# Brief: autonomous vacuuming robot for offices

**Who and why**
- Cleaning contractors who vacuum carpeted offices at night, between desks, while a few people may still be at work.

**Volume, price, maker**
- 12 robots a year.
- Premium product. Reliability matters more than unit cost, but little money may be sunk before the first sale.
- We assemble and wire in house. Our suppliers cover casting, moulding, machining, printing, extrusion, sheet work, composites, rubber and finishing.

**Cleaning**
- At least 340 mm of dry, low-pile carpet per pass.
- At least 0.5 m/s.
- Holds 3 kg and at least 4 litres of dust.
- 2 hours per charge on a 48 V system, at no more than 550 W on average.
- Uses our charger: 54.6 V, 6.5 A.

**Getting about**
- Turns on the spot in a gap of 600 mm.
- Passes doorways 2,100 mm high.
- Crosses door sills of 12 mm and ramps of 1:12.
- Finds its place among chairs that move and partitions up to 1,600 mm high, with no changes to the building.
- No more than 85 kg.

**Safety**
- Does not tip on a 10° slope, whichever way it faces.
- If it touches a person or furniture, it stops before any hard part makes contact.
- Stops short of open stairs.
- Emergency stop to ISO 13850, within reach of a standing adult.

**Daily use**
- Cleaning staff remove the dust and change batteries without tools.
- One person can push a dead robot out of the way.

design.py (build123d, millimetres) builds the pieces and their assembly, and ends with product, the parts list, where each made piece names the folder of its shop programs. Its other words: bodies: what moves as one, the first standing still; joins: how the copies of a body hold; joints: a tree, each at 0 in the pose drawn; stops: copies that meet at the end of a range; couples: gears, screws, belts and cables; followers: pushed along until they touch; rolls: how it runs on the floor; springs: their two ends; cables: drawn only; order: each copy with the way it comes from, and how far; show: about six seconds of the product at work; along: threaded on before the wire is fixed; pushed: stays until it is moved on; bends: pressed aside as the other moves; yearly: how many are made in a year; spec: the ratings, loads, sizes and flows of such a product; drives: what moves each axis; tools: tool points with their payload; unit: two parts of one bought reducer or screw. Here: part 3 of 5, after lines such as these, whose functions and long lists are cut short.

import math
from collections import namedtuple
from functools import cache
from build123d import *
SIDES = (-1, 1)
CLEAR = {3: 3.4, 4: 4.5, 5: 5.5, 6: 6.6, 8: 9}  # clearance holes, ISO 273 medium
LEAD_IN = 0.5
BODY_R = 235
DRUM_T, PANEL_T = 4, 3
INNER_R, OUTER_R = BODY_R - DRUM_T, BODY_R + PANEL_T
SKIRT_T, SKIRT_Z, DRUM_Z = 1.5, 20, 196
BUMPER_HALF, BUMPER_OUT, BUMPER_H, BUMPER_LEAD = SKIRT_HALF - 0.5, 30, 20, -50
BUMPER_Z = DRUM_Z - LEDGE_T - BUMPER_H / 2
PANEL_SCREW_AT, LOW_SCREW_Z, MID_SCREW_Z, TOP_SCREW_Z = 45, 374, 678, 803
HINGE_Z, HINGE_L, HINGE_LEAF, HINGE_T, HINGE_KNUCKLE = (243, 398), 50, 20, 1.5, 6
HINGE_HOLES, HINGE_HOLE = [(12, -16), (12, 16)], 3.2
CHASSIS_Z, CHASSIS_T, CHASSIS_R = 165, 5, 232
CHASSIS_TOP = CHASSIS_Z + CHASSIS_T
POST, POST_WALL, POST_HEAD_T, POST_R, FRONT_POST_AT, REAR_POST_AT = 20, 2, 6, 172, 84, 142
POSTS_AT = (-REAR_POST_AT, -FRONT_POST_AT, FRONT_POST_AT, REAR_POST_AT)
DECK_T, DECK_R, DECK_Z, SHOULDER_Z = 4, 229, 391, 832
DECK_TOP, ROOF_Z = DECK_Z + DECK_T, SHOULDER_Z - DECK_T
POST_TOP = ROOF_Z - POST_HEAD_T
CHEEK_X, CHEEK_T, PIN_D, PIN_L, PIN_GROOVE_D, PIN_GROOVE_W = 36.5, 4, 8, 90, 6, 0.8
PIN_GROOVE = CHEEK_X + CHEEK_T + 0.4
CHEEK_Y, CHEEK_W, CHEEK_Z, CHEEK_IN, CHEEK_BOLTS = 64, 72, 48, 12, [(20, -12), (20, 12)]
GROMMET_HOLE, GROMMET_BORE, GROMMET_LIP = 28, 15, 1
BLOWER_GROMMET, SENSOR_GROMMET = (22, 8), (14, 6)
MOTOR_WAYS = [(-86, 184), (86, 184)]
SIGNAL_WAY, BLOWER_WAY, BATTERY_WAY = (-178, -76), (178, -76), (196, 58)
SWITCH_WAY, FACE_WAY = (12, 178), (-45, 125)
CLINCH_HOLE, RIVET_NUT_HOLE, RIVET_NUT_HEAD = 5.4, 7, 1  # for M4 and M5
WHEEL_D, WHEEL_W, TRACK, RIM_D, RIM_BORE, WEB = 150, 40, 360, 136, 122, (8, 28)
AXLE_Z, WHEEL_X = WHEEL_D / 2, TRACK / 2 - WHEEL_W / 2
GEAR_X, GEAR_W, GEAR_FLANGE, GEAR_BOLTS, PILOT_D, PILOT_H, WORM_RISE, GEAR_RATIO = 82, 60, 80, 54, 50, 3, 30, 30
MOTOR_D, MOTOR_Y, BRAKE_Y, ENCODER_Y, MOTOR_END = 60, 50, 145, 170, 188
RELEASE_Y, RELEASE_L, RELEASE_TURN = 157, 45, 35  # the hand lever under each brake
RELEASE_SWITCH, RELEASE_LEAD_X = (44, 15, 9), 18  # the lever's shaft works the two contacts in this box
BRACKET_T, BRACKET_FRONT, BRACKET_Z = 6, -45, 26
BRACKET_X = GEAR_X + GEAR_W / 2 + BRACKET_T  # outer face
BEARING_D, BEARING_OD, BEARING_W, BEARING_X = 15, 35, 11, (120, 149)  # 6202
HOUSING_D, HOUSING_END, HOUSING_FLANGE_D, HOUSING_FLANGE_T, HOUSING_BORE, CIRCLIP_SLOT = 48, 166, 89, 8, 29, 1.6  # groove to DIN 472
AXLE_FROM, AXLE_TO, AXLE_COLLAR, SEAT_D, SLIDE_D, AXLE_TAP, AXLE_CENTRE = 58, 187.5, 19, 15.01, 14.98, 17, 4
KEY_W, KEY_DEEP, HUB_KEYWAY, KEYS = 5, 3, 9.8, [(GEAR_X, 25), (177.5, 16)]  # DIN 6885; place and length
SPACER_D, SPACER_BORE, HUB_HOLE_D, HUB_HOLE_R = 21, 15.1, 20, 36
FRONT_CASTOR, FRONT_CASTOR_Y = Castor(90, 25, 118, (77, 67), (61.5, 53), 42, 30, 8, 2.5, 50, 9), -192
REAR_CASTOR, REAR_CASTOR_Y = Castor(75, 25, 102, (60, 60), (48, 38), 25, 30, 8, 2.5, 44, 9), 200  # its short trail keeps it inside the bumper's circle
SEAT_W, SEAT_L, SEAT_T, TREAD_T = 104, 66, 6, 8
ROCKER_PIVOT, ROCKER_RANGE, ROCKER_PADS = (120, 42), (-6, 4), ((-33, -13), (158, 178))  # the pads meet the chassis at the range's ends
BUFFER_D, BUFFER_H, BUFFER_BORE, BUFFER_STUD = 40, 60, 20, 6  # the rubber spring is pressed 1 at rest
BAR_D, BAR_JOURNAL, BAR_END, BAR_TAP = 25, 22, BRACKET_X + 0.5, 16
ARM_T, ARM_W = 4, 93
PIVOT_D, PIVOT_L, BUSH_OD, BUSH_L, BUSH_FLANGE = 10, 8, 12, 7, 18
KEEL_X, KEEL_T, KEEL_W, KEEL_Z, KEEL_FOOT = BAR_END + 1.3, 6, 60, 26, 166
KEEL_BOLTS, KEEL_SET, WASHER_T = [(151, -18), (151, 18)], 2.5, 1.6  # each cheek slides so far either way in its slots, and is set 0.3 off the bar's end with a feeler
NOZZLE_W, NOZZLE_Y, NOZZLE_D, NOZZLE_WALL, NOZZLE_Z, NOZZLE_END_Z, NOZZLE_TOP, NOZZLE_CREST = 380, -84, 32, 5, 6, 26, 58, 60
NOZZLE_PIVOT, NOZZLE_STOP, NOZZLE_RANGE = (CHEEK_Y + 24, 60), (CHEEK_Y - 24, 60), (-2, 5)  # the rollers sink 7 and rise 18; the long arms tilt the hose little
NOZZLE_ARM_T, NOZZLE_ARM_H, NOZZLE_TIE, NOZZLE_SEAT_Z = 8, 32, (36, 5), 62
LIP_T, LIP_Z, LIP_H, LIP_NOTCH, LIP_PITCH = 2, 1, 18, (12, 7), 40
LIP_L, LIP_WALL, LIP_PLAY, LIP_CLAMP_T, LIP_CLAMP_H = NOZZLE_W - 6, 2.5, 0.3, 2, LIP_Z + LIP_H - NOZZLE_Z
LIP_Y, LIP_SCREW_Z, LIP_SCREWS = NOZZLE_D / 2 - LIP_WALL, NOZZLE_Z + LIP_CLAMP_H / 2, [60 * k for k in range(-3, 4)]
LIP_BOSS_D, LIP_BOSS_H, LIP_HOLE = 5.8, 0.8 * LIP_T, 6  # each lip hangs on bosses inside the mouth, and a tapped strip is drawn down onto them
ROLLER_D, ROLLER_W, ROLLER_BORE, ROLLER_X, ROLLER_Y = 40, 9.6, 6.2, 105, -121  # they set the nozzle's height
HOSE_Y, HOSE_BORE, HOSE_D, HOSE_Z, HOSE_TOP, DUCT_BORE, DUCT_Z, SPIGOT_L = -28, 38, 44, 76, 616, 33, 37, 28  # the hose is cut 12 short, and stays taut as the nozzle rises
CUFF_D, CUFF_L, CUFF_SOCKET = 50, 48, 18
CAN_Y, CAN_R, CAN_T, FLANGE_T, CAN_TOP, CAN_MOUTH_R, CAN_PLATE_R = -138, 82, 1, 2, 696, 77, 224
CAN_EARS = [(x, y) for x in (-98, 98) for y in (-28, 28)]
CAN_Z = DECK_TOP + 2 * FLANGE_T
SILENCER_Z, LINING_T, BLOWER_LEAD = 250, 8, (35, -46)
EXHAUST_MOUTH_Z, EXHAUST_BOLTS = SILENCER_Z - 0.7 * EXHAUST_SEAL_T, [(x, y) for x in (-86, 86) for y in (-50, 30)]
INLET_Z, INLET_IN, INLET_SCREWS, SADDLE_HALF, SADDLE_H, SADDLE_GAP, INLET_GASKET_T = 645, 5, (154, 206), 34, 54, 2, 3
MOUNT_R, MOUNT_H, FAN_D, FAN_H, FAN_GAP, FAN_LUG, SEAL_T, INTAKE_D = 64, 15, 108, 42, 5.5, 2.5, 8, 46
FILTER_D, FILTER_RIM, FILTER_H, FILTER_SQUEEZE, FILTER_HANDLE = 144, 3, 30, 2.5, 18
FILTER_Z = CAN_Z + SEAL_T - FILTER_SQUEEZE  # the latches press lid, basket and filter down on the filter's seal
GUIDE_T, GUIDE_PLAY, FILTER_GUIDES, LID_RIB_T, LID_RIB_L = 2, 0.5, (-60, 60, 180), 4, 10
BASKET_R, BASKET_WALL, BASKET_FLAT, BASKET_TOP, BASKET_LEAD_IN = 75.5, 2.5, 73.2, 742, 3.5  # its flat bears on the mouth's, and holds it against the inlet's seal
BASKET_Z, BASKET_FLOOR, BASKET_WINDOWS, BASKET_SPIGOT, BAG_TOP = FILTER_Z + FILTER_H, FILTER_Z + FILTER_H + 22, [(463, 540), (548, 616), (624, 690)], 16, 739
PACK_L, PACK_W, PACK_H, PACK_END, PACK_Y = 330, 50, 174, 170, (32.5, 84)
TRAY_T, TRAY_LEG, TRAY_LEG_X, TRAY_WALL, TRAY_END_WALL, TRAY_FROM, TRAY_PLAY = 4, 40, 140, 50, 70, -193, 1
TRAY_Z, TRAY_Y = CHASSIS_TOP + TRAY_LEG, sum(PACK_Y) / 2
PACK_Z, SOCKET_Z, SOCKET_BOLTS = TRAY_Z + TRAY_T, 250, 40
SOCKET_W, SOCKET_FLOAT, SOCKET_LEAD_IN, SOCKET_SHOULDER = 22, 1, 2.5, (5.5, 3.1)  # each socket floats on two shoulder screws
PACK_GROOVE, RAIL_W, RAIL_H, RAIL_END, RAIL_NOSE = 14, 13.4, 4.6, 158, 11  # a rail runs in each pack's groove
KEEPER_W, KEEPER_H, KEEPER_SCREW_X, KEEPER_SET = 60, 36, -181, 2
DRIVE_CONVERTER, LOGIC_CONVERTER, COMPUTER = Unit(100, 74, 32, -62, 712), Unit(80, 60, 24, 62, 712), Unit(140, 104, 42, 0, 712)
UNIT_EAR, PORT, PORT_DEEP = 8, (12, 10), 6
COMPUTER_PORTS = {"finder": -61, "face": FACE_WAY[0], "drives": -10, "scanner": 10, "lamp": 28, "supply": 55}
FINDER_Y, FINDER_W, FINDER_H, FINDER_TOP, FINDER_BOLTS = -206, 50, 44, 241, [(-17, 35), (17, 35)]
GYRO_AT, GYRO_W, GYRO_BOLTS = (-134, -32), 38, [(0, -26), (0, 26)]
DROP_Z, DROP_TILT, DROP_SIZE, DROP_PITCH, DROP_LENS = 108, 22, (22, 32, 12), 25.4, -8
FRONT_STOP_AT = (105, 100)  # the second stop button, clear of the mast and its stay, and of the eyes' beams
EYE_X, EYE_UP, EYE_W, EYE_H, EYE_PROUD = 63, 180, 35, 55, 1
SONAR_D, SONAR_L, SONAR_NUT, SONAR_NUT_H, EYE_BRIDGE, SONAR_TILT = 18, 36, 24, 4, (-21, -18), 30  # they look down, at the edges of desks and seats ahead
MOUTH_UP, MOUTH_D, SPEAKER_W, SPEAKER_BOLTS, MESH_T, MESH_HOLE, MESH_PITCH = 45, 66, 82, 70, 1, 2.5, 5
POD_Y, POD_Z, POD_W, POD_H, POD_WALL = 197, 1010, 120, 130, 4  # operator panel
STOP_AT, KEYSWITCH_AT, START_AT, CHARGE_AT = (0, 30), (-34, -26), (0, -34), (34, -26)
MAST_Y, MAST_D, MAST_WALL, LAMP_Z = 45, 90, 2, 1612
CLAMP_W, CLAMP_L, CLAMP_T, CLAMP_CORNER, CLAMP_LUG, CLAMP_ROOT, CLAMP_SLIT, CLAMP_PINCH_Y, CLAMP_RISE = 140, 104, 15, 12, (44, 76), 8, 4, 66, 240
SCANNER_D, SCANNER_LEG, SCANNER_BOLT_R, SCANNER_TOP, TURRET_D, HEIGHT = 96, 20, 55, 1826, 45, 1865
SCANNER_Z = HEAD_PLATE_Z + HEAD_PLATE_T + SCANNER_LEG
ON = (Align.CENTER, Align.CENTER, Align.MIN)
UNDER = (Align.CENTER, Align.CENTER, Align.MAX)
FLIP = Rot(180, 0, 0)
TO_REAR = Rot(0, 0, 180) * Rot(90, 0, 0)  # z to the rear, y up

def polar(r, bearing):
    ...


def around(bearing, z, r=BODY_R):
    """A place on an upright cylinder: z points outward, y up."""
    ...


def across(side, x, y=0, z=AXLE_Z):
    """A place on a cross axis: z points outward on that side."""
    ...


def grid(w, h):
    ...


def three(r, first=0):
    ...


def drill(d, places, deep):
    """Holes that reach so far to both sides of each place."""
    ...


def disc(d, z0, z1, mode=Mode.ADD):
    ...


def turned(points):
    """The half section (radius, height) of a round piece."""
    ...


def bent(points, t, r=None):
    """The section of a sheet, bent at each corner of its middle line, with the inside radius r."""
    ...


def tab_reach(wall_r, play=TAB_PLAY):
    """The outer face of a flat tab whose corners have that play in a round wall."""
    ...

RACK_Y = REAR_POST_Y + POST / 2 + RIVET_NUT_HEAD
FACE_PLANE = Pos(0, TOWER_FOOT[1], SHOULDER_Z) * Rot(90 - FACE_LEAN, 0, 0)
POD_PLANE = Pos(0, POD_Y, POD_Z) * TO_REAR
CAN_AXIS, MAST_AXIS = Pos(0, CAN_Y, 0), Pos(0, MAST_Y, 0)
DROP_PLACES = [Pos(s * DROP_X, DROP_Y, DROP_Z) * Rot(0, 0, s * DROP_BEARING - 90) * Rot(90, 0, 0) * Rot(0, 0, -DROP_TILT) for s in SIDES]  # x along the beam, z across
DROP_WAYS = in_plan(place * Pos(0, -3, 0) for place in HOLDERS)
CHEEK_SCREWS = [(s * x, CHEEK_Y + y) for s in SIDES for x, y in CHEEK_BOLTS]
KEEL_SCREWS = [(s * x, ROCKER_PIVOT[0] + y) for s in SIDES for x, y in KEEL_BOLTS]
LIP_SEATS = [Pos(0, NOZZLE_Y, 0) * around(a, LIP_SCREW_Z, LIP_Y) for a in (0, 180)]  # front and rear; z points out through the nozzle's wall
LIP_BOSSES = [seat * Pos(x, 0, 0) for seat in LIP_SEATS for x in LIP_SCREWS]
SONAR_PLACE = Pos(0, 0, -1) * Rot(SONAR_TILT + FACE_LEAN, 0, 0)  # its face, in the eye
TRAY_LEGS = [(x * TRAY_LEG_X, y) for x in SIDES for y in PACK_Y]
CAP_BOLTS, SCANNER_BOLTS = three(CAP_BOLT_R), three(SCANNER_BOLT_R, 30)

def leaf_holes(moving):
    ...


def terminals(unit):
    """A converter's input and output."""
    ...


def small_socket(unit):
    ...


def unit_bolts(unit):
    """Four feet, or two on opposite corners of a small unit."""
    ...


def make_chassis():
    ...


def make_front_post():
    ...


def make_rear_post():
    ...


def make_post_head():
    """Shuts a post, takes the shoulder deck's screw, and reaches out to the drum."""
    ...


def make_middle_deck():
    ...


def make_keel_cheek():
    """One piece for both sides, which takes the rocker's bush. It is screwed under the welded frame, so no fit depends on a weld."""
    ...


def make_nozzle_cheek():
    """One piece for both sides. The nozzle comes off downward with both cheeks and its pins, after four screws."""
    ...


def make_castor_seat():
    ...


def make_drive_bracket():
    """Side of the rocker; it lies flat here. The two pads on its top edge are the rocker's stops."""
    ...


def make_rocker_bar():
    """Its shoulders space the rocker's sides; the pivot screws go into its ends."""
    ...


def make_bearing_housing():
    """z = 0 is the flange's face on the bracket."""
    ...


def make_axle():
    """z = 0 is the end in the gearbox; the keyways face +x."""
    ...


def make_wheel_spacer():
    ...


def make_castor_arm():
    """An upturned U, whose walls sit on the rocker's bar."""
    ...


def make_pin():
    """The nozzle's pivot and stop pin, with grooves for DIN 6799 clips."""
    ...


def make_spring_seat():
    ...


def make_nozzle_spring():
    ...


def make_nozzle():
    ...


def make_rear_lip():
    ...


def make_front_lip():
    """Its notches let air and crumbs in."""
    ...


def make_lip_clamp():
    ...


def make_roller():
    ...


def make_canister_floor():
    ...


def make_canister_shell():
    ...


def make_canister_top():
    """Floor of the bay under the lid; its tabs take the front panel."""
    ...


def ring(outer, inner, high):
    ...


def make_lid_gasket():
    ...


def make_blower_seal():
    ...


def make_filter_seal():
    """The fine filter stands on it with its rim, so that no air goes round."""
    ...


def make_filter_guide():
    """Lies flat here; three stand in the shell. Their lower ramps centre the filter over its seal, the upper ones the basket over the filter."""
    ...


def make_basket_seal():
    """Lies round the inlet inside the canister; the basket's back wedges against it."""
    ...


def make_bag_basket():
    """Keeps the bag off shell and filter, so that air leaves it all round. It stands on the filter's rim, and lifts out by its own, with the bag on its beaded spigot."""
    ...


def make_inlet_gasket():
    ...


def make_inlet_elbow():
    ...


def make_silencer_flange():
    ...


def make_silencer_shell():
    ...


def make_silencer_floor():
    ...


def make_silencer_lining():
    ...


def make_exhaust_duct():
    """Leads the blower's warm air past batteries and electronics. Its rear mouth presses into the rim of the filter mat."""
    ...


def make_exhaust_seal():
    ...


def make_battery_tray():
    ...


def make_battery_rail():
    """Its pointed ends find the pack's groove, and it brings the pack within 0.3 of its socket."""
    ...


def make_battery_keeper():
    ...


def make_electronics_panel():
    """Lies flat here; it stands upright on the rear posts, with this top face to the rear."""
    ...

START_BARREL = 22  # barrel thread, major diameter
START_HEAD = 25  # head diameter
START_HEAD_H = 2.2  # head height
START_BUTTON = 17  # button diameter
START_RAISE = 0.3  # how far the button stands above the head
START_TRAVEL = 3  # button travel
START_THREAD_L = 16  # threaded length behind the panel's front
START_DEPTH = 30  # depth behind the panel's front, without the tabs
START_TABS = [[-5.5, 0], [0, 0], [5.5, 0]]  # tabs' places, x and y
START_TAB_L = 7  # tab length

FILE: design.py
START_NUT = 25  # nut across flats
START_PANEL = POD_WALL  # panel thickness for which the nut is drawn
START_RING = []  # diameter of the light ring, on lit sizes


def make_start_body():
    with BuildPart() as body:
        with Locations((0, 0, START_HEAD_H / 2)):
            Cylinder(START_HEAD / 2, START_HEAD_H)
        chamfer(body.edges().sort_by(Axis.Z)[-1], 0.8)
        with Locations((0, 0, -START_THREAD_L / 2)):
            Cylinder(START_BARREL / 2, START_THREAD_L)
        with Locations((0, 0, -START_DEPTH / 2)):
            Cylinder(START_BARREL / 2 - 1, START_DEPTH)  # plastic switch block
        with Locations(*[(x, y, -START_DEPTH - START_TAB_L / 2) for x, y in START_TABS]):
            Box(0.5, 2.2 if START_BARREL < 14 else 2.8, START_TAB_L)
        with Locations(*[Location((x, y, -START_DEPTH - START_TAB_L + 2), (0, 90, 0)) for x, y in START_TABS]):
            Cylinder(0.6, 1, mode=Mode.SUBTRACT)
        for ring in START_RING:  # light ring round the button
            with Locations((0, 0, START_HEAD_H)):
                Cylinder(ring / 2, 0.5, mode=Mode.SUBTRACT)
        with Locations((0, 0, START_HEAD_H - 2.6 - START_TRAVEL)):
            Cylinder(START_BUTTON / 2 + 0.1, 9, align=(Align.CENTER, Align.CENTER, Align.MIN), mode=Mode.SUBTRACT)
    return body.part


def make_start_button():
    with BuildPart() as button:
        with Locations((0, 0, START_HEAD_H - 2.5)):
            Cylinder(START_BUTTON / 2, 2.5 + START_RAISE, align=(Align.CENTER, Align.CENTER, Align.MIN))
        fillet(button.edges().sort_by(Axis.Z)[-1], 0.25)
    return button.part


def make_start_nut():
    with BuildPart() as nut:
        with BuildSketch(Plane.XY.offset(-START_PANEL)):
            RegularPolygon(START_NUT / 2, 6, major_radius=False)
            Circle(START_BARREL / 2 + 0.04, mode=Mode.SUBTRACT)
        extrude(amount=-3)
    return nut.part


CIRCLIP_T = 1.5  # ring thickness
CIRCLIP_LUG = 5.4  # height of the lugs, across the ring
CIRCLIP_B = 3.4  # ring's width opposite the gap
CIRCLIP_HOLE = 2.5  # plier holes
CIRCLIP_GROOVE = 37  # groove diameter
CIRCLIP_GAP = 6.8  # gap between the lugs, fitted


def make_circlip_ring():
    outer = CIRCLIP_GROOVE / 2  # it presses on the groove's floor
    reach, across = outer - CIRCLIP_LUG + CIRCLIP_HOLE, CIRCLIP_GAP / 2 + CIRCLIP_HOLE  # a plier hole from the middle of the ring, and of the gap
    turn = math.asin(across / reach)
    with BuildPart() as ring:
        with BuildSketch() as flat:
            Circle(outer + CIRCLIP_B)
            with Locations((0, -0.2 * CIRCLIP_B)):
                Circle(outer - 0.8 * CIRCLIP_B, mode=Mode.SUBTRACT)  # off centre: the ring thins towards its lugs
            with Locations(Location((0, 0, 0), (0, 0, math.degrees(turn)))):
                with Locations((-CIRCLIP_GAP / 4, -outer)):
                    Rectangle(2 * CIRCLIP_HOLE + CIRCLIP_GAP / 2, 2 * CIRCLIP_LUG)
            mirror(about=Plane.YZ)
            Circle(outer, mode=Mode.INTERSECT)
            Rectangle(CIRCLIP_GAP, 2 * outer, align=(Align.CENTER, Align.MAX), mode=Mode.SUBTRACT)
            fillet(flat.vertices(), 0.2 * CIRCLIP_B)
            with Locations(*[(side * across, -reach * math.cos(turn)) for side in (-1, 1)]):
                Circle(CIRCLIP_HOLE / 2, mode=Mode.SUBTRACT)  # for the pliers
        extrude(amount=CIRCLIP_T)
    return ring.part


RIVNUT_D = 5  # thread
RIVNUT_BODY = 6.9  # body diameter
RIVNUT_HEAD = 10  # head diameter
RIVNUT_L = 13  # whole length before setting
RIVNUT_TL = 5.5  # threaded length, at the far end
RIVNUT_NECK = 5.6  # bore of the thin-walled neck


def make_rivet_nut():
    with BuildPart() as nut:  # drawn before it is set
        disc(RIVNUT_HEAD, 0, RIVET_NUT_HEAD)
        disc(RIVNUT_BODY, RIVET_NUT_HEAD - RIVNUT_L, 0)
        chamfer(nut.edges().group_by(Axis.Z)[0], 0.4)
        drill(RIVNUT_D, [(0, 0, 0)], RIVNUT_L)
        disc(RIVNUT_NECK, RIVET_NUT_HEAD - RIVNUT_L + RIVNUT_TL, RIVET_NUT_HEAD, Mode.SUBTRACT)
    return nut.part


# Shoulder screws: the shoulder's diameter and length, the thread's, and the head's diameter, height and key
Shoulder = namedtuple("Shoulder", "d length m thread head high key")
ROLLER_SCREW, PIVOT_SCREW = Shoulder(6, 10, 5, 9.5, 10, 4.5, 3), Shoulder(PIVOT_D, PIVOT_L, 8, 13, 16, 7, 5)  # ISO 7379
SOCKET_SCREW = Shoulder(*SOCKET_SHOULDER, 4, 5, 11, 2.4, 2.5)


def make_shoulder_screw(size):
    """z = 0 is the shoulder's foot."""
    neck = 1.5 * PITCH[size.m]
    with BuildPart() as screw:
        disc(size.head, size.length, size.length + size.high)
        chamfer(screw.edges().group_by(Axis.Z)[-1], 0.04 * size.head)
        with BuildSketch(Plane.XY.offset(size.length + size.high)):
            RegularPolygon(size.key / 2, 6, major_radius=False)
        extrude(amount=-0.55 * size.high, mode=Mode.SUBTRACT)
        disc(size.d, 0, size.length)
        disc(size.m - neck, -neck, 0)
        disc(size.m, -size.thread, -neck)
        chamfer(screw.edges().group_by(Axis.Z)[0], 0.6 * PITCH[size.m])
    return screw.part


HEADS = {"ISO4762": {3: (5.5, 3, 2.5), 4: (7, 4, 3), 5: (8.5, 5, 4), 6: (10, 6, 5), 8: (13, 8, 6)},
         "ISO7380": {3: (5.7, 1.65, 2), 4: (7.6, 2.2, 2.5), 5: (9.5, 2.75, 3), 6: (10.5, 3.3, 4)}}  # diameter, height, key
PITCH = {3: 0.5, 4: 0.7, 5: 0.8, 6: 1, 8: 1.25}


@cache
def make_screw(standard, d, length):
    head, high, key = HEADS[standard][d]
    with BuildPart() as screw:
        disc(d, -length, 0)
        disc(head, 0, high)
        if standard == "ISO7380":
            fillet(screw.edges().group_by(Axis.Z)[-1], 0.85 * high)
        with BuildSketch(Plane.XY.offset(high)):
            RegularPolygon(key / 2, 6, major_radius=False)
        extrude(amount=-0.55 * high, mode=Mode.SUBTRACT)
    return screw.part


def make_tapping_screw():
    with BuildPart() as screw:
        revolve(turned([(0, -9.5), (0.35, -9.5), (1.75, -6.7), (1.75, 0), (3.3, 0), (3.3, 1.7), (2.25, 2.9), (0, 2.9)]), Axis.Z)
    return screw.part


def make_rivet(d, grip):
    with BuildPart() as rivet:
        disc(1.75 * d, -grip - 0.6 * d, 0.6 * d)
        fillet(rivet.edges().filter_by(GeomType.CIRCLE), 0.57 * d)
        revolve(turned([(d / 2, -grip), (d, -grip), (d, 0), (d / 2, 0)]), Axis.Z, mode=Mode.SUBTRACT)
    return rivet.part


def make_nut(d, flats, high):
    with BuildPart() as nut:
        with BuildSketch():
            RegularPolygon(flats / 2, 6, major_radius=False)
            Circle(d / 2, mode=Mode.SUBTRACT)
        extrude(amount=high)
    return nut.part


LOCK_NUTS = {3: (5.5, 2.4, 4), 4: (7, 3.2, 5), 6: (10, 5.2, 7)}  # ISO 10511: flats, height of the hexagon, height


@cache
def make_nylon_nut(d):
    flats, hexagon, high = LOCK_NUTS[d]
    with BuildPart() as nut:
        disc(0.94 * flats, 0, high)
        chamfer(nut.edges().group_by(Axis.Z)[-1], 0.07 * flats)
        add(make_nut(d, flats, hexagon))
        drill(d, [(0, 0, 0)], high + 1)
    return nut.part


def make_clinch_nut():
    with BuildPart() as nut:
        disc(7.9, 0, 2)
        disc(CLINCH_HOLE, -0.9, 0)
        drill(4, [(0, 0, 0)], 3)
    return nut.part


def make_set_screw(d, length):
    with BuildPart() as screw:
        disc(d, -length, 0)
        chamfer(screw.edges().group_by(Axis.Z)[0], 0.6)
        with BuildSketch():
            RegularPolygon(d / 4, 6, major_radius=False)
        extrude(amount=-0.6 * d, mode=Mode.SUBTRACT)
    return screw.part


def make_cable_tie():
    bundle = GROMMET_BORE - 0.6
    with BuildPart() as tie:
        disc(bundle + 2.4, 0, 3.6)
        with Locations((0, -bundle / 2 - 2.6, 0)):
            Box(6.4, 4.6, 5.6, align=ON)
        drill(bundle, [(0, 0, 0)], 6)
    return tie.part


def make_insert(d, length):
    with BuildPart() as insert:
        disc(d + 1, -length, 0)
        disc(d, -length, 0, Mode.SUBTRACT)
    return insert.part


def make_standoff(d, flats, length, stud):
    neck = 1.5 * PITCH[d]
    with BuildPart() as standoff:
        disc(1.18 * flats, 0, length)
        chamfer(standoff.edges().filter_by(GeomType.CIRCLE), 0.08 * flats)
        with BuildSketch():
            RegularPolygon(flats / 2, 6, major_radius=False, rotation=30)
        extrude(amount=length, mode=Mode.INTERSECT)
        disc(d, length - 2 * d, length, Mode.SUBTRACT)
        disc(d - 1.3 * PITCH[d], -neck, 0)
        disc(d, -stud, -neck)
        chamfer(standoff.edges().group_by(Axis.Z)[0], 0.6 * PITCH[d])
    return standoff.part


def make_thumb_screw():
    with BuildPart() as screw:
        revolve(turned([(0, -8), (2, -8), (2, 0), (4, 0), (4, 6), (8, 6), (8, 9.5), (0, 9.5)]), Axis.Z)
    return screw.part


def make_bearing_ring(outer, inner):
    with BuildPart() as race:
        add(ring(outer, inner, BEARING_W))
        chamfer([e for e in race.edges().filter_by(GeomType.CIRCLE) if round(2 * e.radius, 1) in (BEARING_D, BEARING_OD)], 0.6)
    return race.part


def make_key(length):
    with BuildPart() as key:
        with BuildSketch():
            SlotOverall(length, KEY_W)
        extrude(amount=KEY_W)
    return key.part


def make_e_clip():
    with BuildPart() as clip:
        add(ring(12, PIN_GROOVE_D, 0.7))
        Box(10, 5.2, 2, align=(Align.MIN, Align.CENTER, Align.CENTER), mode=Mode.SUBTRACT)
    return clip.part


def make_bush():
    with BuildPart() as bush:
        disc(BUSH_OD, 1 - BUSH_L, 0)
        disc(BUSH_FLANGE, 0, 1)
        drill(PIVOT_D + 0.08, [(0, 0, 0)], BUSH_L)
    return bush.part


def make_grommet(hole, bore, t):
    """Goes in from above, with its tapered lip first. It is slit on one side, and drawn shut."""
    neck, inside = hole / 2, bore / 2
    with BuildPart() as grommet:
        revolve(turned([(inside, 2), (neck + 2, 2), (neck + 2, 0), (neck, 0), (neck, -t), (neck + GROMMET_LIP, -t), (neck - 0.5, -t - 2.5), (inside, -t - 2.5)]), Axis.Z)
        fillet(grommet.edges().group_by(Axis.Z)[-1], 0.8)
    return grommet.part


def make_hinge_leaf(knuckles):
    """The leaf lies toward +x; the knuckles are counted from -y. The fixed leaf has three, and the pin."""
    pitch, axis = HINGE_L / 5, Pos(0, 0, HINGE_KNUCKLE / 2) * Rot(90, 0, 0)
    with BuildPart() as leaf:
        Box(HINGE_LEAF, HINGE_L, HINGE_T, align=(Align.MIN, Align.CENTER, Align.MIN))
        with Locations(*[(0, (k - 2) * pitch, 0) for k in range(5) if k not in knuckles]):
            Box(HINGE_KNUCKLE + 1, pitch + 0.2, 2 * HINGE_KNUCKLE, mode=Mode.SUBTRACT)
        with Locations(*[axis * Pos(0, 0, (k - 2) * pitch) for k in knuckles]):
            Cylinder(HINGE_KNUCKLE / 2, pitch - 0.2)
        with Locations(axis):
            Cylinder(1.5 if 0 in knuckles else 1.55, HINGE_L - 0.2, mode=Mode.ADD if 0 in knuckles else Mode.SUBTRACT)
        drill(HINGE_HOLE, HINGE_HOLES, 2 * HINGE_T)
    return leaf.part


def make_wheel_hub():
    """z = 0 is the inner face. The rim overhangs the bearing housing and keeps fibres out."""
    rim, dish, bore, c = RIM_D / 2, RIM_BORE / 2, BEARING_D / 2, LEAD_IN
    with BuildPart() as hub:
        revolve(turned([(dish, 0), (rim, 0), (rim, WHEEL_W), (dish, WHEEL_W), (dish, WEB[1]), (bore, WEB[1]), (bore, WEB[0] + c), (bore + c, WEB[0]), (dish, WEB[0])]), Axis.Z)
        Box(HUB_KEYWAY, KEY_W, WHEEL_W, align=(Align.MIN, Align.CENTER, Align.MIN), mode=Mode.SUBTRACT)
        with PolarLocations(HUB_HOLE_R, 6, 30):
            Cylinder(HUB_HOLE_D / 2, WHEEL_W, align=ON, mode=Mode.SUBTRACT)
    return hub.part


def make_tyre():
    """The wheel's crowned polyurethane tread."""
    with BuildPart() as tyre:
        with BuildSketch(Plane.XZ) as section:
            with BuildLine():
                Polyline((WHEEL_D / 2 - 2, 0), (RIM_D / 2, 0), (RIM_D / 2, WHEEL_W), (WHEEL_D / 2 - 2, WHEEL_W))
                ThreePointArc((WHEEL_D / 2 - 2, WHEEL_W), (WHEEL_D / 2, WHEEL_W / 2), (WHEEL_D / 2 - 2, 0))
            make_face()
            fillet(section.vertices().group_by(Axis.X)[-1], 3)
        revolve(axis=Axis.Z)
    return tyre.part


def make_castor_plate(c):
    floor = 2 * c.t + c.race_h
    with BuildPart() as plate:
        with BuildSketch():
            RectangleRounded(*c.plate, 2.5 * c.t)
            with GridLocations(*c.holes, 2, 2):
                Circle(CLEAR[6] / 2, mode=Mode.SUBTRACT)
        extrude(amount=-c.t)
        revolve(turned([(0, -c.t), (0.36 * c.race, -c.t), (0.46 * c.race, -c.t - 0.48 * c.race_h), (c.axle / 2 + 1, -c.t - 0.48 * c.race_h), (c.axle / 2 + 1, -floor - 0.2),
                        (c.axle, -floor - 0.2), (0.6 * c.axle, -floor - 2.5), (0, -floor - 2.5)]), Axis.Z)  # upper race and king pin
    return plate.part


def castor_axle(c):
    return Pos(-c.trail, 0, c.d / 2 - c.h) * Rot(90, 0, 0)

def make_castor_fork(c):
    top, legs = -c.t - c.race_h, c.hub / 2 + c.t / 2
    with BuildPart() as fork:
        extrude(Plane.YZ * bent([(-legs, -c.h), (-legs, top - c.t / 2), (legs, top - c.t / 2), (legs, -c.h)], c.t), c.d, both=True)
        with BuildSketch(Plane.XZ):
            low = c.d / 2 - c.h
            Polygon((c.race / 2, top), (-c.race / 2, top), (-c.trail - 1.3 * c.axle, low + 3), (-c.trail - c.axle, low - c.axle), (-c.trail + c.axle, low - c.axle), (c.race / 2, top - c.race_h), align=None)
        extrude(amount=c.d, both=True, mode=Mode.INTERSECT)
        with Locations((0, 0, top)):  # lower race
            Cone(c.race / 2, 0.46 * c.race, 0.5 * c.race_h, align=ON)
        drill(c.axle + 2.2, [(0, 0, top)], c.race_h)
        with Locations(castor_axle(c)):
            Cylinder(c.axle / 2, c.hub + 2 * c.t)
            with Locations(*[(0, 0, s * (c.hub / 2 + c.t + 1.5)) for s in SIDES]):  # riveted heads
                Cylinder(0.8 * c.axle, 3)
    return fork.part


def make_castor_wheel(c, d):
    with BuildPart() as wheel:
        with Locations(castor_axle(c)):
            Cylinder(d / 2, c.w)
            with Locations(*[(0, 0, s * c.w / 2) for s in SIDES]):
                Cylinder(d / 2 - 5, 0.5 * c.w, mode=Mode.SUBTRACT)
            Cylinder(c.axle + 1, c.hub - 0.4)
            Cylinder(c.axle / 2 + 0.1, 2 * c.hub, mode=Mode.SUBTRACT)
    return wheel.part


def make_castor_tread(c):
    with BuildPart() as tread:
        with Locations(castor_axle(c)):
            Cylinder(c.d / 2, c.w)
            fillet(tread.edges().filter_by(GeomType.CIRCLE), 4)
            Cylinder(c.d / 2 - TREAD_T, c.w, mode=Mode.SUBTRACT)
    return tread.part


# The gear motor: the origin lies on the output's axis, x, and the motor points to +y.
WORM = Pos(0, 0, WORM_RISE) * TO_REAR
RELEASE = Pos(0, RELEASE_Y, WORM_RISE - 24)
GEAR_HOLES = [across(s, GEAR_W / 2, 0, 0) * Pos(u, v) for s in SIDES for u, v in grid(GEAR_BOLTS, GEAR_BOLTS)]


def make_gearbox():
    with BuildPart() as box:
        Box(GEAR_W, GEAR_FLANGE, GEAR_FLANGE)
        fillet(box.edges().filter_by(Axis.X), 8)
        with Locations(WORM):
            disc(46, -GEAR_FLANGE / 2 + 4, MOTOR_Y - 8)
            with Locations((0, 0, MOTOR_Y)):
                Box(MOTOR_D, MOTOR_D, 10, align=UNDER)
            disc(18, -20, 20, Mode.SUBTRACT)
            disc(8.1, -30, MOTOR_Y, Mode.SUBTRACT)
        drill(45, [Rot(0, 90, 0)], 10)
        drill(28.1, [Rot(0, 90, 0)], GEAR_W)
        drill(PILOT_D + 0.02, [across(s, GEAR_W / 2, 0, 0) for s in SIDES], PILOT_H + 0.5)
        drill(6, GEAR_HOLES, 13)
    return box.part


def make_gear_output():
    with BuildPart() as sleeve:
        Cylinder(14, GEAR_W - 2 * PILOT_H - 2)
        Cylinder(21.5, 19.6)  # the worm wheel
        drill(BEARING_D, [(0, 0, 0)], GEAR_W)
        Box(HUB_KEYWAY, KEY_W + 0.02, GEAR_W, align=(Align.MIN, Align.CENTER, Align.CENTER), mode=Mode.SUBTRACT)
    return sleeve.part


def make_motor():
    with BuildPart() as motor:
        with Locations(WORM):
            disc(MOTOR_D - 1, MOTOR_Y, BRAKE_Y)
            with Locations((0, MOTOR_D / 2 + 4, BRAKE_Y - 25)):  # plug for motor and brake
                Box(20, 16, 30)
            disc(41, MOTOR_Y + 12, BRAKE_Y - 12, Mode.SUBTRACT)
            disc(8.1, MOTOR_Y, BRAKE_Y, Mode.SUBTRACT)
    return motor.part


def make_motor_rotor():
    with BuildPart() as rotor:
        with Locations(WORM):
            disc(8, -28, MOTOR_END - 4)
            disc(16, -18, 18)  # the worm
            disc(40, MOTOR_Y + 12.2, BRAKE_Y - 30)
            disc(20, BRAKE_Y - 30, BRAKE_Y - 12.2)
            disc(34, BRAKE_Y + 0.2, BRAKE_Y + 4)  # brake disc
    return rotor.part


def make_brake():
    with BuildPart() as brake:
        with Locations(WORM):
            disc(46, BRAKE_Y, ENCODER_Y)
            disc(36, BRAKE_Y, BRAKE_Y + 4.2, Mode.SUBTRACT)
            disc(10, BRAKE_Y, ENCODER_Y, Mode.SUBTRACT)
        with Locations(RELEASE):
            Box(*RELEASE_SWITCH, align=ON)
            disc(6.1, 0, 10, Mode.SUBTRACT)
            disc(9, 6, 10, Mode.SUBTRACT)
    return brake.part


def make_brake_lever():
    """Its cam lifts the brake and stays past centre, so that the robot can be pushed without power. It opens both stop channels first, and the robot can't start until it is back."""
    with BuildPart() as lever:
        with BuildSketch(Plane(RELEASE).offset(-0.2)):
            SlotCenterPoint((0, RELEASE_L / 2 - 3), (0, RELEASE_L - 6), 12)
        extrude(amount=-3)
        with Locations(RELEASE):
            disc(6, -1, 9.8)
            disc(8.6, 6.2, 9.8)
    return lever.part


def make_encoder():
    with BuildPart() as encoder:
        with Locations(WORM):
            disc(40, ENCODER_Y, MOTOR_END)
            disc(8.4, ENCODER_Y, MOTOR_END - 3, Mode.SUBTRACT)
    return encoder.part


def make_blower():
    """z = 0 is the top of the fan's shell."""
    lugs = FAN_GAP - MOUNT_H
    with BuildPart() as blower:
        revolve(turned([(INTAKE_D / 2, 0), (FAN_D / 2 - 4, 0), (FAN_D / 2, -4), (FAN_D / 2, -FAN_H), (38, -FAN_H - 6), (38, -112), (0, -112), (0, -104), (4.1, -104), (4.1, -96), (19, -96), (19, -56),
                        (4.1, -56), (4.1, -FAN_H + 6), (FAN_D / 2 - 2, -FAN_H + 6), (FAN_D / 2 - 2, -5), (FAN_D / 2 - 5, -2), (INTAKE_D / 2, -2)]), Axis.Z)
        with BuildSketch(Plane.XY.offset(lugs)):
            with PolarLocations(MOUNT_R - 2, 3, -90):
                RectangleRounded(19, 16, 4)
            with Locations(*three(MOUNT_R)):
                Circle(CLEAR[4] / 2, mode=Mode.SUBTRACT)
        extrude(amount=-FAN_LUG)
        with Locations((0, 0, -FAN_H)):  # the air leaves here
            with PolarLocations(46, 12):
                Box(8, 16, 14, mode=Mode.SUBTRACT)
    return blower.part


def make_blower_rotor():
    with BuildPart() as rotor:
        disc(8, -103, -18)
        disc(36, -95.8, -56.2)
        disc(92, -22, -20)
        with Locations((0, 0, -20)):
            with PolarLocations(30, 9):
                Box(26, 1.2, 14, rotation=(0, 0, 30), align=ON)
    return rotor.part


def make_rubber_mount():
    """z = 0 is the face with the stud."""
    with BuildPart() as mount:
        disc(15, -MOUNT_H, 0)
        disc(4, 0, 10)
        disc(4, -MOUNT_H, -MOUNT_H + 4, Mode.SUBTRACT)
    return mount.part


def make_rocker_buffer():
    """A hollow rubber spring; z = 0 is the face with the stud."""
    with BuildPart() as buffer:
        disc(BUFFER_D, -BUFFER_H, 0)
        fillet(buffer.edges().group_by(Axis.Z)[0], 5)
        disc(BUFFER_BORE, -BUFFER_H, -8, Mode.SUBTRACT)
        disc(8, 0, BUFFER_STUD)
    return buffer.part


def make_filter():
    with BuildPart() as cartridge:
        add(ring(FILTER_D, FILTER_D - 2 * FILTER_RIM, FILTER_H))
        with BuildSketch(Plane.XY.offset(10)):  # the pleats
            with GridLocations(6, 0, 22, 1):
                Rectangle(2, FILTER_D)
            Circle(FILTER_D / 2 - 2, mode=Mode.INTERSECT)
        extrude(amount=FILTER_H - 10)
        reach, top = FILTER_D / 2 - 8, FILTER_H + FILTER_HANDLE - 1.5
        extrude(Plane.XZ * bent([(-reach + 2, FILTER_H - 1), (-reach + 2, top), (reach - 2, top), (reach - 2, FILTER_H - 1)], 3), 8, both=True)  # handle
    return cartridge.part


def bag_form(inset):
    r = BASKET_FLAT - BASKET_WALL - 0.2 - inset
    with BuildPart() as form:
        disc(2 * r + 2, BASKET_FLOOR + inset, BAG_TOP - inset)
        fillet(form.edges().filter_by(GeomType.CIRCLE), 8 - inset)
        split(bisect_by=Plane((0, -r, 0), z_dir=(0, 1, 0)))
    return form.part


def make_dust_bag():
    with BuildPart() as bag:
        add(bag_form(0))
        add(bag_form(1), mode=Mode.SUBTRACT)
        drill(HOSE_BORE - 0.6, [around(180, INLET_Z, BASKET_R)], 12)  # the collar grips the basket's spigot, behind its bead
    return bag.part


def make_hose_cuff():
    """z = 0 is the mouth that goes over the spigot; the hose sits in the other end."""
    bore, neck, floor = HOSE_BORE / 2, HOSE_D / 2, CUFF_L - CUFF_SOCKET
    with BuildPart() as cuff:
        revolve(turned([(bore, 0), (neck, 0), (neck, floor - 6), (CUFF_D / 2, floor - 3), (CUFF_D / 2, CUFF_L), (neck, CUFF_L), (neck, floor), (bore, floor)]), Axis.Z)
    return cuff.part


def make_hose_clamp():
    with BuildPart() as clamp:
        disc(HOSE_D + 1.6, -4.5, 4.5)
        with Locations((0, -HOSE_D / 2 - 3, 0)):
            Box(20, 7, 9)
        drill(HOSE_D, [(0, 0, 0)], 5)
    return clamp.part


def make_battery_pack():
    """The origin lies under the end with the plug."""
    with BuildPart() as pack:
        Box(PACK_L, PACK_W, PACK_H, align=(Align.MAX, Align.CENTER, Align.MIN))
        fillet(pack.edges(), 5)
        Box(2 * PACK_L, PACK_GROOVE, 10, mode=Mode.SUBTRACT)
        with Locations((0, 0, SOCKET_Z - PACK_Z)):
            Box(26, SOCKET_W + 0.4, SOCKET_W + 0.4, mode=Mode.SUBTRACT)
        chamfer(pack.faces().sort_by(Axis.X)[-1].inner_wires()[0].edges(), 1)
        drill(8, [across(1, 0, 0, SOCKET_Z - PACK_Z + s * SOCKET_BOLTS / 2) for s in SIDES], 4)
        with BuildSketch(Plane.XZ):  # handle
            with Locations((-PACK_L, PACK_H - 60)):
                RectangleRounded(48, 100, 10)
                RectangleRounded(34, 84, 5, mode=Mode.SUBTRACT)
        extrude(amount=8, both=True)
    return pack.part


def make_battery_socket():
    with BuildPart() as socket:
        with Locations((0, 0, -15)):
            Box(SOCKET_W, SOCKET_W, 36, align=ON)
        chamfer(socket.edges().group_by(Axis.Z)[0], SOCKET_LEAD_IN)
        Box(SOCKET_BOLTS + 16, SOCKET_W + 8, SOCKET_SHOULDER[1] - 0.2, align=ON)
        drill(SOCKET_SHOULDER[0] + 2 * SOCKET_FLOAT, [(s * SOCKET_BOLTS / 2, 0) for s in SIDES], 4)
    return socket.part


def make_unit(unit):
    """A converter or the computer: a finned case on a foot plate."""
    with BuildPart() as case:
        Box(unit.w, unit.h + 2 * UNIT_EAR + 2, 2, align=ON)
        Box(unit.w, unit.h, unit.deep, align=ON)
        if unit is COMPUTER:  # its feet keep it clear of the converters' screws
            Box(unit.w, unit.h - 8, 2, align=ON, mode=Mode.SUBTRACT)
        with Locations((0, 0, unit.deep)):
            with GridLocations(8, 0, unit.w // 8 - 1, 1):
                Box(4, unit.h / 3, 8, mode=Mode.SUBTRACT)
        drill(CLEAR[4], unit_bolts(unit), 3)
        sockets = [Pos(x, unit.h / 2, unit.deep / 2) * Rot(90, 0, 0) for x in COMPUTER_PORTS.values()] if unit is COMPUTER else [Pos(x, y, unit.deep) for x, y in terminals(unit)]
        with Locations(*sockets):
            Box(*PORT, 2 * PORT_DEEP, mode=Mode.SUBTRACT)
    return case.part


def make_small_unit(unit, corner):
    """The safety relay, a contactor or the brake resistor: a case on two feet, with a socket for its leads."""
    with BuildPart() as case:
        Box(unit.w, unit.h, unit.deep, align=ON)
        fillet(case.edges().filter_by(Axis.Z), corner)
        with BuildSketch():
            for x, y in unit_bolts(unit):
                SlotCenterPoint((x, y / 2), (x, y), UNIT_EAR + 2)
        extrude(amount=2)
        drill(CLEAR[4], unit_bolts(unit), 3)
        with Locations(small_socket(unit)):
            Box(*PORT, 2 * PORT_DEEP, mode=Mode.SUBTRACT)
    return case.part


def make_range_finder():
    with BuildPart() as base:
        with BuildSketch():
            RectangleRounded(FINDER_W, FINDER_W, 4)
        extrude(amount=FINDER_H)
        with Locations((0, FINDER_W / 2 - 5, 0)):
            Box(FINDER_W - 4, 22, 3, align=(Align.CENTER, Align.MIN, Align.MIN))
        drill(CLEAR[4], FINDER_BOLTS, 4)
    return base.part


def make_finder_window():
    with BuildPart() as window:
        with Locations((0, 0, FINDER_H)):
            Cone(22, 19, FINDER_TOP - CHASSIS_TOP - FINDER_H, align=ON)
        fillet(window.edges().group_by(Axis.Z)[-1], 4)
    return window.part


def make_gyro():
    with BuildPart() as gyro:
        Box(GYRO_W, GYRO_W, 22, align=ON)
        Box(GYRO_W, 2 * GYRO_BOLTS[1][1] + 12, 3, align=ON)
        drill(CLEAR[4], GYRO_BOLTS, 4)
    return gyro.part


def make_drop_sensor():
    """It looks along x, and is screwed on by either side."""
    with BuildPart() as sensor:
        Box(*DROP_SIZE)
        fillet(sensor.edges().filter_by(Axis.Z), 2)
        drill(3, [(0, s * DROP_PITCH / 2) for s in SIDES], DROP_SIZE[2])
        drill(7, [across(1, DROP_SIZE[0] / 2, y, 0) for y in (DROP_LENS, 0)], 1)
    return sensor.part


def make_safety_edge():
    with BuildPart() as edge:
        with BuildSketch(Plane.XZ.rotated((0, 0, -90 - BUMPER_HALF))) as section:
            with Locations((BODY_R, BUMPER_Z)):
                Rectangle(BUMPER_OUT, BUMPER_H, align=(Align.MIN, Align.CENTER))
            fillet(section.vertices().group_by(Axis.X)[-1], 8)
        revolve(axis=Axis.Z, revolution_arc=2 * BUMPER_HALF)
        drill(SENSOR_GROMMET[0] + 3, [around(BUMPER_LEAD, BUMPER_Z)], 3)  # its lead leaves here, into the skirt's grommet
    return edge.part


def make_sonar():
    """z = 0 is its face."""
    with BuildPart() as sonar:
        disc(SONAR_D, -SONAR_L, 0)
        disc(SONAR_D - 4, -0.6, 0, Mode.SUBTRACT)
    return sonar.part


def make_speaker():
    """z = 0 is the front of its flange."""
    with BuildPart() as speaker:
        with BuildSketch():
            RectangleRounded(SPEAKER_W, SPEAKER_W, 6)
        extrude(amount=-2)
        revolve(turned([(0, -2), (36, -2), (26, -20), (24, -20), (24, -32), (0, -32)]), Axis.Z)
        revolve(turned([(0, 0), (MOUTH_D / 2, 0), (10, -15), (0, -12)]), Axis.Z, mode=Mode.SUBTRACT)
        drill(CLEAR[3], grid(SPEAKER_BOLTS, SPEAKER_BOLTS), 3)
    return speaker.part


def make_charge_socket():
    with BuildPart() as socket:
        disc(25, 0, 3)
        disc(20, -16, 12)
        drill(2.6, [(s * 4, 0, 12) for s in SIDES], 10)  # the live contacts lie deep in these holes
        drill(1.4, [(s * 2.5, -5, 12) for s in SIDES], 10)  # the packs' thermistors
        drill(3, [(0, 10, 12)], 8)  # keyway
    return socket.part


def make_scanner():
    with BuildPart() as scanner:
        disc(2 * SCANNER_BOLT_R + 14, 0, 5)
        disc(SCANNER_D, 0, SCANNER_TOP - SCANNER_Z)
        chamfer(scanner.edges().group_by(Axis.Z)[-1], 8)
        drill(CLEAR[5], SCANNER_BOLTS, 6)
        disc(20.1, SCANNER_TOP - SCANNER_Z - 30, SCANNER_TOP - SCANNER_Z, Mode.SUBTRACT)
        disc(30, SCANNER_TOP - SCANNER_Z - 30, SCANNER_TOP - SCANNER_Z - 24, Mode.SUBTRACT)
    return scanner.part


def make_turret():
    high = HEIGHT - SCANNER_TOP
    with BuildPart() as turret:
        disc(TURRET_D, 0.2, high)
        fillet(turret.edges().group_by(Axis.Z)[-1], 3)
        disc(20, -29.8, 1)
        disc(29, -29.8, -24.2)
        drill(16, [around(0, high - 14, TURRET_D / 2)], 4)  # the beam's window
    return turret.part


# ---- Bought pieces and where the repeated ones sit

# name: standard, thread, length, finish. Screws in drives, keel cheeks, castors, nozzle, blower and mast go in with medium thread-locker.
SCREWS = {
    "Cheek screw": ("ISO4762", 5, 10, None), "Housing screw": ("ISO4762", 6, 25, None), "Wheel screw": ("ISO4762", 6, 16, None),
    "Keel screw": ("ISO4762", 6, 16, None), "Lip screw": ("ISO7380", 3, 6, None), "Front castor screw": ("ISO7380", 6, 10, None), "Rear castor screw": ("ISO7380", 6, 16, None),
    "Sensor screw": ("ISO4762", 4, 8, None), "Drop sensor screw": ("ISO4762", 3, 10, None),
    "Tray screw": ("ISO7380", 4, 12, None), "Duct screw": ("ISO7380", 4, 10, None),
    "Blower screw": ("ISO4762", 4, 6, None), "Canister screw": ("ISO4762", 4, 8, None), "Inlet screw": ("ISO7380", 4, 10, None),
    "Rack screw": ("ISO4762", 5, 20, None), "Board screw": ("ISO4762", 3, 6, None), "Unit screw": ("ISO7380", 4, 8, None),
    "Skirt screw": ("ISO7380", 5, 8, "blackened steel"), "Front panel screw": ("ISO7380", 4, 12, "#f4f0e8 paint"),
    "Rear panel screw": ("ISO7380", 4, 12, "#14286a paint"), "Drum screw": ("ISO7380", 4, 10, "#14286a paint"),
    "Deck screw": ("ISO4762", 6, 10, None), "Clamp screw": ("ISO4762", 6, 16, None), "Pinch screw": ("ISO4762", 6, 40, None), "Clocking screw": ("ISO4762", 6, 30, None),
    "Tower screw": ("ISO7380", 5, 10, "#1440a8 paint"), "Face screw": ("ISO7380", 4, 10, "#f4f0e8 paint"), "Speaker screw": ("ISO7380", 3, 10, "#f4f0e8 paint"),
    "Cap screw": ("ISO7380", 4, 10, "#cbc4b6 paint"), "Lamp screw": ("ISO4762", 6, 55, None),
    "Hood front screw": ("ISO7380", 5, 16, "zinc steel"), "Hood rear screw": ("ISO7380", 5, 12, "zinc steel"),
}


def screws(name, places):
    return [place * make_screw(*SCREWS[name][:3]) for place in places]


def at(z, points, turn=Location()):
    return [Pos(x, y, z) * turn for x, y in points]


def each(piece, places):
    return [place * piece for place in places]


def axial(x):
    return [across(s, x) for s in SIDES]


def on_panel(place, points, z=0, turn=Location()):
    return [place * Pos(x, y, z) * turn for x, y in points]


HERE = Location()
GEARS = [Pos(s * GEAR_X, 0, AXLE_Z) for s in SIDES]
KEY_SEAT = Pos(BEARING_D / 2 - KEY_DEEP, 0, 0) * Rot(0, 90, 0)
BEARINGS = [across(s, x) for s in SIDES for x in BEARING_X]
PINS = [NOZZLE_PIVOT, NOZZLE_STOP]
FRONT_SWIVEL = Pos(0, FRONT_CASTOR_Y, FRONT_CASTOR.h)
REAR_PLATE = Pos(0, REAR_CASTOR_Y, REAR_CASTOR.h)
REAR_SWIVEL = REAR_PLATE * Rot(0, 0, -90)
ROLLERS = [across(s, ROLLER_X, ROLLER_Y, ROLLER_D / 2) for s in SIDES]
CUFFS = [Pos(0, HOSE_Y, HOSE_Z) * Rot(0, 0, 180), Pos(0, HOSE_Y, HOSE_TOP) * FLIP]
BLOWER = CAN_AXIS * Pos(0, 0, CAN_Z - FLANGE_T - FAN_GAP)
SOCKETS = [across(1, PACK_END + TRAY_T, y, SOCKET_Z) for y in PACK_Y]
EYES = on_panel(FACE_PLANE, [(s * EYE_X, EYE_UP) for s in SIDES])
MOUTH = FACE_PLANE * Pos(0, MOUTH_UP, 0)
INLETS = [CAN_AXIS * around(a, INLET_Z, CAN_R) for a in INLET_SCREWS]
CLINCH_NUTS = [around(s * PANEL_SCREW_AT, MID_SCREW_Z, tab_reach(INNER_R) - FLANGE_T) * FLIP for s in SIDES] + [p * Pos(0, 0, -CAN_T - 0.09) * FLIP for p in INLETS]
DROP_SIDES = [DROP_PLACES[0], DROP_PLACES[1] * FLIP]  # z points to the bracket
BUMPER_WAY = around(BUMPER_LEAD, BUMPER_Z, BODY_R - SKIRT_T) * FLIP
SONARS = [p * SONAR_PLACE for p in EYES]
LEAF_HOLES = leaf_holes(False) + leaf_holes(True)
BUNDLES = at(DECK_TOP, MOTOR_WAYS + [SIGNAL_WAY, BATTERY_WAY]) + at(SHOULDER_Z, [(0, MAST_Y), SWITCH_WAY, FACE_WAY])
CLAMPS = [MAST_AXIS * Pos(0, 0, SHOULDER_Z + z) for z in (0, CLAMP_RISE)]
STOP, KEYSWITCH, START, CHARGE = on_panel(POD_PLANE, (STOP_AT, KEYSWITCH_AT, START_AT, CHARGE_AT))
FRONT_STOP = FACE_PLANE * Pos(*FRONT_STOP_AT, PANEL_T)
STOPS = [STOP, FRONT_STOP]
FINDER = Pos(0, FINDER_Y, CHASSIS_TOP)
GYRO = Pos(*GYRO_AT, CHASSIS_TOP)

if __name__ == "__main__":
    assembly = Compound(children=[
        HERE * make_chassis(),  # Chassis-1
        *each(make_front_post(), at(CHASSIS_TOP, [polar(POST_R, s * FRONT_POST_AT) for s in SIDES])),  # Front post
        *each(make_rear_post(), at(CHASSIS_TOP, [polar(POST_R, s * REAR_POST_AT) for s in SIDES])),  # Rear post
        *each(make_post_head(), [Pos(*polar(POST_R, a), POST_TOP) * Rot(0, 0, a) for a in POSTS_AT]),  # Post head
        HERE * make_middle_deck(),  # Middle deck-1
        *each(make_keel_cheek(), [Pos(0, ROCKER_PIVOT[0], 0) * Rot(0, 0, 90 - 90 * s) for s in SIDES]),  # Keel cheek
        *each(ring(12, 6.4, WASHER_T), at(CHASSIS_Z - KEEL_T, KEEL_SCREWS, FLIP)),  # Keel washer
        *screws("Keel screw", at(CHASSIS_Z - KEEL_T - WASHER_T, KEEL_SCREWS, FLIP)),  # Keel screw
        Pos(0, REAR_CASTOR_Y, CHASSIS_Z) * make_rocker_buffer(),  # Rocker buffer-1
        *each(make_bush(), [across(s, KEEL_X, *ROCKER_PIVOT) * FLIP for s in SIDES]),  # Arm bush
        Pos(0, FRONT_CASTOR_Y, FRONT_CASTOR.h) * make_castor_seat(),  # Castor seat-1
        *each(make_grommet(GROMMET_HOLE, GROMMET_BORE, CHASSIS_T), at(CHASSIS_TOP, MOTOR_WAYS)),  # Chassis grommet
        *each(make_grommet(GROMMET_HOLE, GROMMET_BORE, DECK_T), BUNDLES + at(DECK_TOP, [BLOWER_WAY])),  # Deck grommet
        *each(make_grommet(*SENSOR_GROMMET, CHASSIS_T), at(CHASSIS_TOP, DROP_WAYS)),  # Sensor grommet
        *each(make_cable_tie(), [p * Pos(0, 0, 2) for p in BUNDLES]),  # Cable tie

        *each(make_drive_bracket(), [Location(Plane.YZ.offset(x)) for x in (-BRACKET_X, BRACKET_X - BRACKET_T)]),  # Drive bracket
        across(1, 0, *ROCKER_PIVOT) * make_rocker_bar(),  # Rocker bar-1
        *each(make_shoulder_screw(PIVOT_SCREW), [across(s, BAR_END, *ROCKER_PIVOT) for s in SIDES]),  # Pivot screw
        *each(make_bearing_housing(), axial(BRACKET_X)),  # Bearing housing
        *screws("Housing screw", [p * Pos(u, v) for p in axial(BRACKET_X + HOUSING_FLANGE_T) for u, v in grid(GEAR_BOLTS, GEAR_BOLTS)]),  # Housing screw
        *each(make_bearing_ring(21.4, BEARING_D), BEARINGS),  # Bearing inner ring
        *each(make_bearing_ring(BEARING_OD, 21.5), BEARINGS),  # Bearing outer ring
        *each(make_circlip_ring(), axial(BEARING_X[1] + BEARING_W + CIRCLIP_SLOT - CIRCLIP_T)),  # Circlip
        *each(make_axle(), axial(AXLE_FROM)),  # Axle
        *each(make_key(KEYS[0][1]), [p * KEY_SEAT for p in axial(KEYS[0][0])]),  # Gear key
        *each(make_key(KEYS[1][1]), [p * KEY_SEAT for p in axial(KEYS[1][0])]),  # Wheel key
        *each(make_wheel_spacer(), axial(BEARING_X[1] + BEARING_W)),  # Wheel spacer
        *each(make_wheel_hub(), axial(WHEEL_X)),  # Wheel hub
        *each(make_tyre(), axial(WHEEL_X)),  # Tyre
        *each(ring(25, 6.4, 1.5), axial(WHEEL_X + WEB[1])),  # Wheel washer
        *screws("Wheel screw", axial(WHEEL_X + WEB[1] + 1.5)),  # Wheel screw
        *each(make_gearbox(), GEARS),  # Gearbox
        *each(make_gear_output(), axial(GEAR_X)),  # Gear output
        *each(make_motor(), GEARS),  # Motor
        *each(make_motor_rotor(), GEARS),  # Motor rotor
        *each(make_brake(), GEARS),  # Brake
        *each(make_brake_lever(), GEARS),  # Brake lever
        *each(make_encoder(), GEARS),  # Encoder

        FRONT_SWIVEL * make_castor_plate(FRONT_CASTOR),  # Front castor plate-1
        FRONT_SWIVEL * make_castor_fork(FRONT_CASTOR),  # Front castor fork-1
        FRONT_SWIVEL * make_castor_wheel(FRONT_CASTOR, FRONT_CASTOR.d - 2 * TREAD_T),  # Front castor wheel-1
        FRONT_SWIVEL * make_castor_tread(FRONT_CASTOR),  # Front castor tread-1
        *screws("Front castor screw", on_panel(FRONT_SWIVEL, grid(*FRONT_CASTOR.holes), -FRONT_CASTOR.t, FLIP)),  # Front castor screw
        HERE * make_castor_arm(),  # Castor arm-1
        REAR_PLATE * make_castor_plate(REAR_CASTOR),  # Rear castor plate-1
        REAR_SWIVEL * make_castor_fork(REAR_CASTOR),  # Rear castor fork-1
        REAR_SWIVEL * make_castor_wheel(REAR_CASTOR, REAR_CASTOR.d - 2 * TREAD_T),  # Rear castor wheel-1
        REAR_SWIVEL * make_castor_tread(REAR_CASTOR),  # Rear castor tread-1
        *screws("Rear castor screw", on_panel(REAR_PLATE, grid(*REAR_CASTOR.holes), -REAR_CASTOR.t, FLIP)),  # Rear castor screw
        *each(make_nylon_nut(6), on_panel(REAR_PLATE, grid(*REAR_CASTOR.holes), ARM_T)),  # Rear castor nut

        Pos(0, NOZZLE_Y, CHASSIS_Z) * FLIP * make_spring_seat(),  # Spring seat-1
        *each(make_nozzle_cheek(), [Pos(0, CHEEK_Y, 0) * Rot(0, 0, 90 - 90 * s) for s in SIDES]),  # Nozzle cheek
        *screws("Cheek screw", at(CHASSIS_Z - CHEEK_T, CHEEK_SCREWS, FLIP)),  # Cheek screw
        *each(make_pin(), [across(1, 0, y, z) for y, z in PINS]),  # Pin
        *each(make_e_clip(), [across(s, PIN_GROOVE + 0.05, y, z) * Rot(0, 0, 90 + 90 * s) for y, z in PINS for s in SIDES]),  # E-clip
        HERE * make_nozzle(),  # Nozzle-1
        LIP_SEATS[0] * Pos(0, LIP_Z - LIP_SCREW_Z, -LIP_T) * make_front_lip(),  # Front lip-1
        LIP_SEATS[1] * Pos(0, LIP_Z - LIP_SCREW_Z, -LIP_T) * make_rear_lip(),  # Rear lip-1
        *each(make_lip_clamp(), [p * Pos(0, 0, -LIP_BOSS_H - LIP_CLAMP_T) for p in LIP_SEATS]),  # Lip clamp
        *screws("Lip screw", [p * Pos(0, 0, LIP_WALL) for p in LIP_BOSSES]),  # Lip screw
        *each(make_insert(5, 10), ROLLERS),  # Roller insert
        *each(make_roller(), [p * Pos(0, 0, (ROLLER_SCREW.length - ROLLER_W) / 2) for p in ROLLERS]),  # Roller
        *each(make_shoulder_screw(ROLLER_SCREW), ROLLERS),  # Roller screw
        Pos(0, NOZZLE_Y, NOZZLE_SEAT_Z) * make_nozzle_spring(),  # Nozzle spring-1
        CUFFS[0] * Pos(0, 0, CUFF_L - CUFF_SOCKET) * ring(HOSE_D, HOSE_BORE, HOSE_TOP - HOSE_Z - 2 * (CUFF_L - CUFF_SOCKET)),  # Hose-1
        *each(make_hose_cuff(), CUFFS),  # Hose cuff
        *each(make_hose_clamp(), [p * Pos(0, 0, SPIGOT_L / 2) for p in CUFFS]),  # Hose clamp

        CAN_AXIS * Pos(0, 0, CAN_Z - FLANGE_T) * make_canister_floor(),  # Canister floor-1
        CAN_AXIS * make_canister_shell(),  # Canister shell-1
        *each(make_filter_guide(), [CAN_AXIS * Rot(0, 0, a) * Rot(0, 0, -90) * Rot(90, 0, 0) * Pos(0, 0, -GUIDE_T / 2) for a in FILTER_GUIDES]),  # Filter guide
        HERE * make_canister_top(),  # Canister top-1
        CAN_AXIS * Pos(0, 0, CAN_TOP + FLANGE_T) * make_lid_gasket(),  # Lid gasket-1
        CAN_AXIS * make_inlet_elbow(),  # Inlet elbow-1
        CAN_AXIS * make_inlet_gasket(),  # Inlet gasket-1
        *screws("Inlet screw", [p * Pos(0, 0, SADDLE_GAP + 4) for p in INLETS]),  # Inlet screw
        *each(make_clinch_nut(), CLINCH_NUTS),  # Clinch nut
        CAN_AXIS * make_basket_seal(),  # Basket seal-1
        CAN_AXIS * make_bag_basket(),  # Bag basket-1
        CAN_AXIS * Pos(0, 0, CAN_Z) * make_filter_seal(),  # Filter seal-1
        CAN_AXIS * Pos(0, 0, FILTER_Z) * make_filter(),  # Fine filter-1
        CAN_AXIS * make_dust_bag(),  # Dust bag-1
        *each(make_rubber_mount(), on_panel(CAN_AXIS, three(MOUNT_R), CAN_Z - FLANGE_T)),  # Rubber mount
        *each(make_nylon_nut(4), on_panel(CAN_AXIS, three(MOUNT_R), CAN_Z)),  # Mount nut
        CAN_AXIS * Pos(0, 0, CAN_Z - FLANGE_T - SEAL_T) * make_blower_seal(),  # Blower seal-1
        BLOWER * make_blower(),  # Blower-1
        BLOWER * make_blower_rotor(),  # Blower rotor-1
        *screws("Blower screw", on_panel(BLOWER, three(MOUNT_R), FAN_GAP - MOUNT_H - FAN_LUG, FLIP)),  # Blower screw
        CAN_AXIS * Pos(0, 0, DECK_TOP) * make_silencer_flange(),  # Silencer flange-1
        CAN_AXIS * make_silencer_shell(),  # Silencer shell-1
        CAN_AXIS * Pos(0, 0, SILENCER_Z) * make_silencer_floor(),  # Silencer floor-1
        CAN_AXIS * make_silencer_lining(),  # Silencer lining-1
        CAN_AXIS * Pos(*BLOWER_LEAD, SILENCER_Z + FLANGE_T) * make_grommet(*BLOWER_GROMMET, FLANGE_T),  # Silencer grommet-1
        *screws("Canister screw", on_panel(CAN_AXIS, CAN_EARS, CAN_Z)),  # Canister screw
        HERE * make_exhaust_duct(),  # Exhaust duct-1
        Pos(0, 0, EXHAUST_MOUTH_Z) * make_exhaust_seal(),  # Exhaust seal-1
        *screws("Duct screw", at(CHASSIS_TOP + 4, EXHAUST_BOLTS)),  # Duct screw

        *each(make_standoff(4, 7, TRAY_LEG, 8), at(CHASSIS_TOP, TRAY_LEGS)),  # Tray leg

        HERE * make_battery_tray(),  # Battery tray-1
        *each(make_battery_rail(), at(PACK_Z, [(0, y) for y in PACK_Y])),  # Battery rail
        *screws("Tray screw", at(PACK_Z + 2, TRAY_LEGS)),  # Tray screw
        *each(make_battery_socket(), SOCKETS),  # Battery socket
        *each(make_shoulder_screw(SOCKET_SCREW), [p * Pos(s * SOCKET_BOLTS / 2, 0, 0) for p in SOCKETS for s in SIDES]),  # Socket screw
        *each(make_battery_pack(), at(PACK_Z, [(PACK_END, y) for y in PACK_Y])),  # Battery pack
        Pos(0, TRAY_Y, PACK_Z) * make_battery_keeper(),  # Battery keeper-1
        Pos(KEEPER_SCREW_X, TRAY_Y, PACK_Z + TRAY_T) * make_thumb_screw(),  # Thumb screw-1

        Pos(0, RACK_Y, 0) * TO_REAR * make_electronics_panel(),  # Electronics panel-1
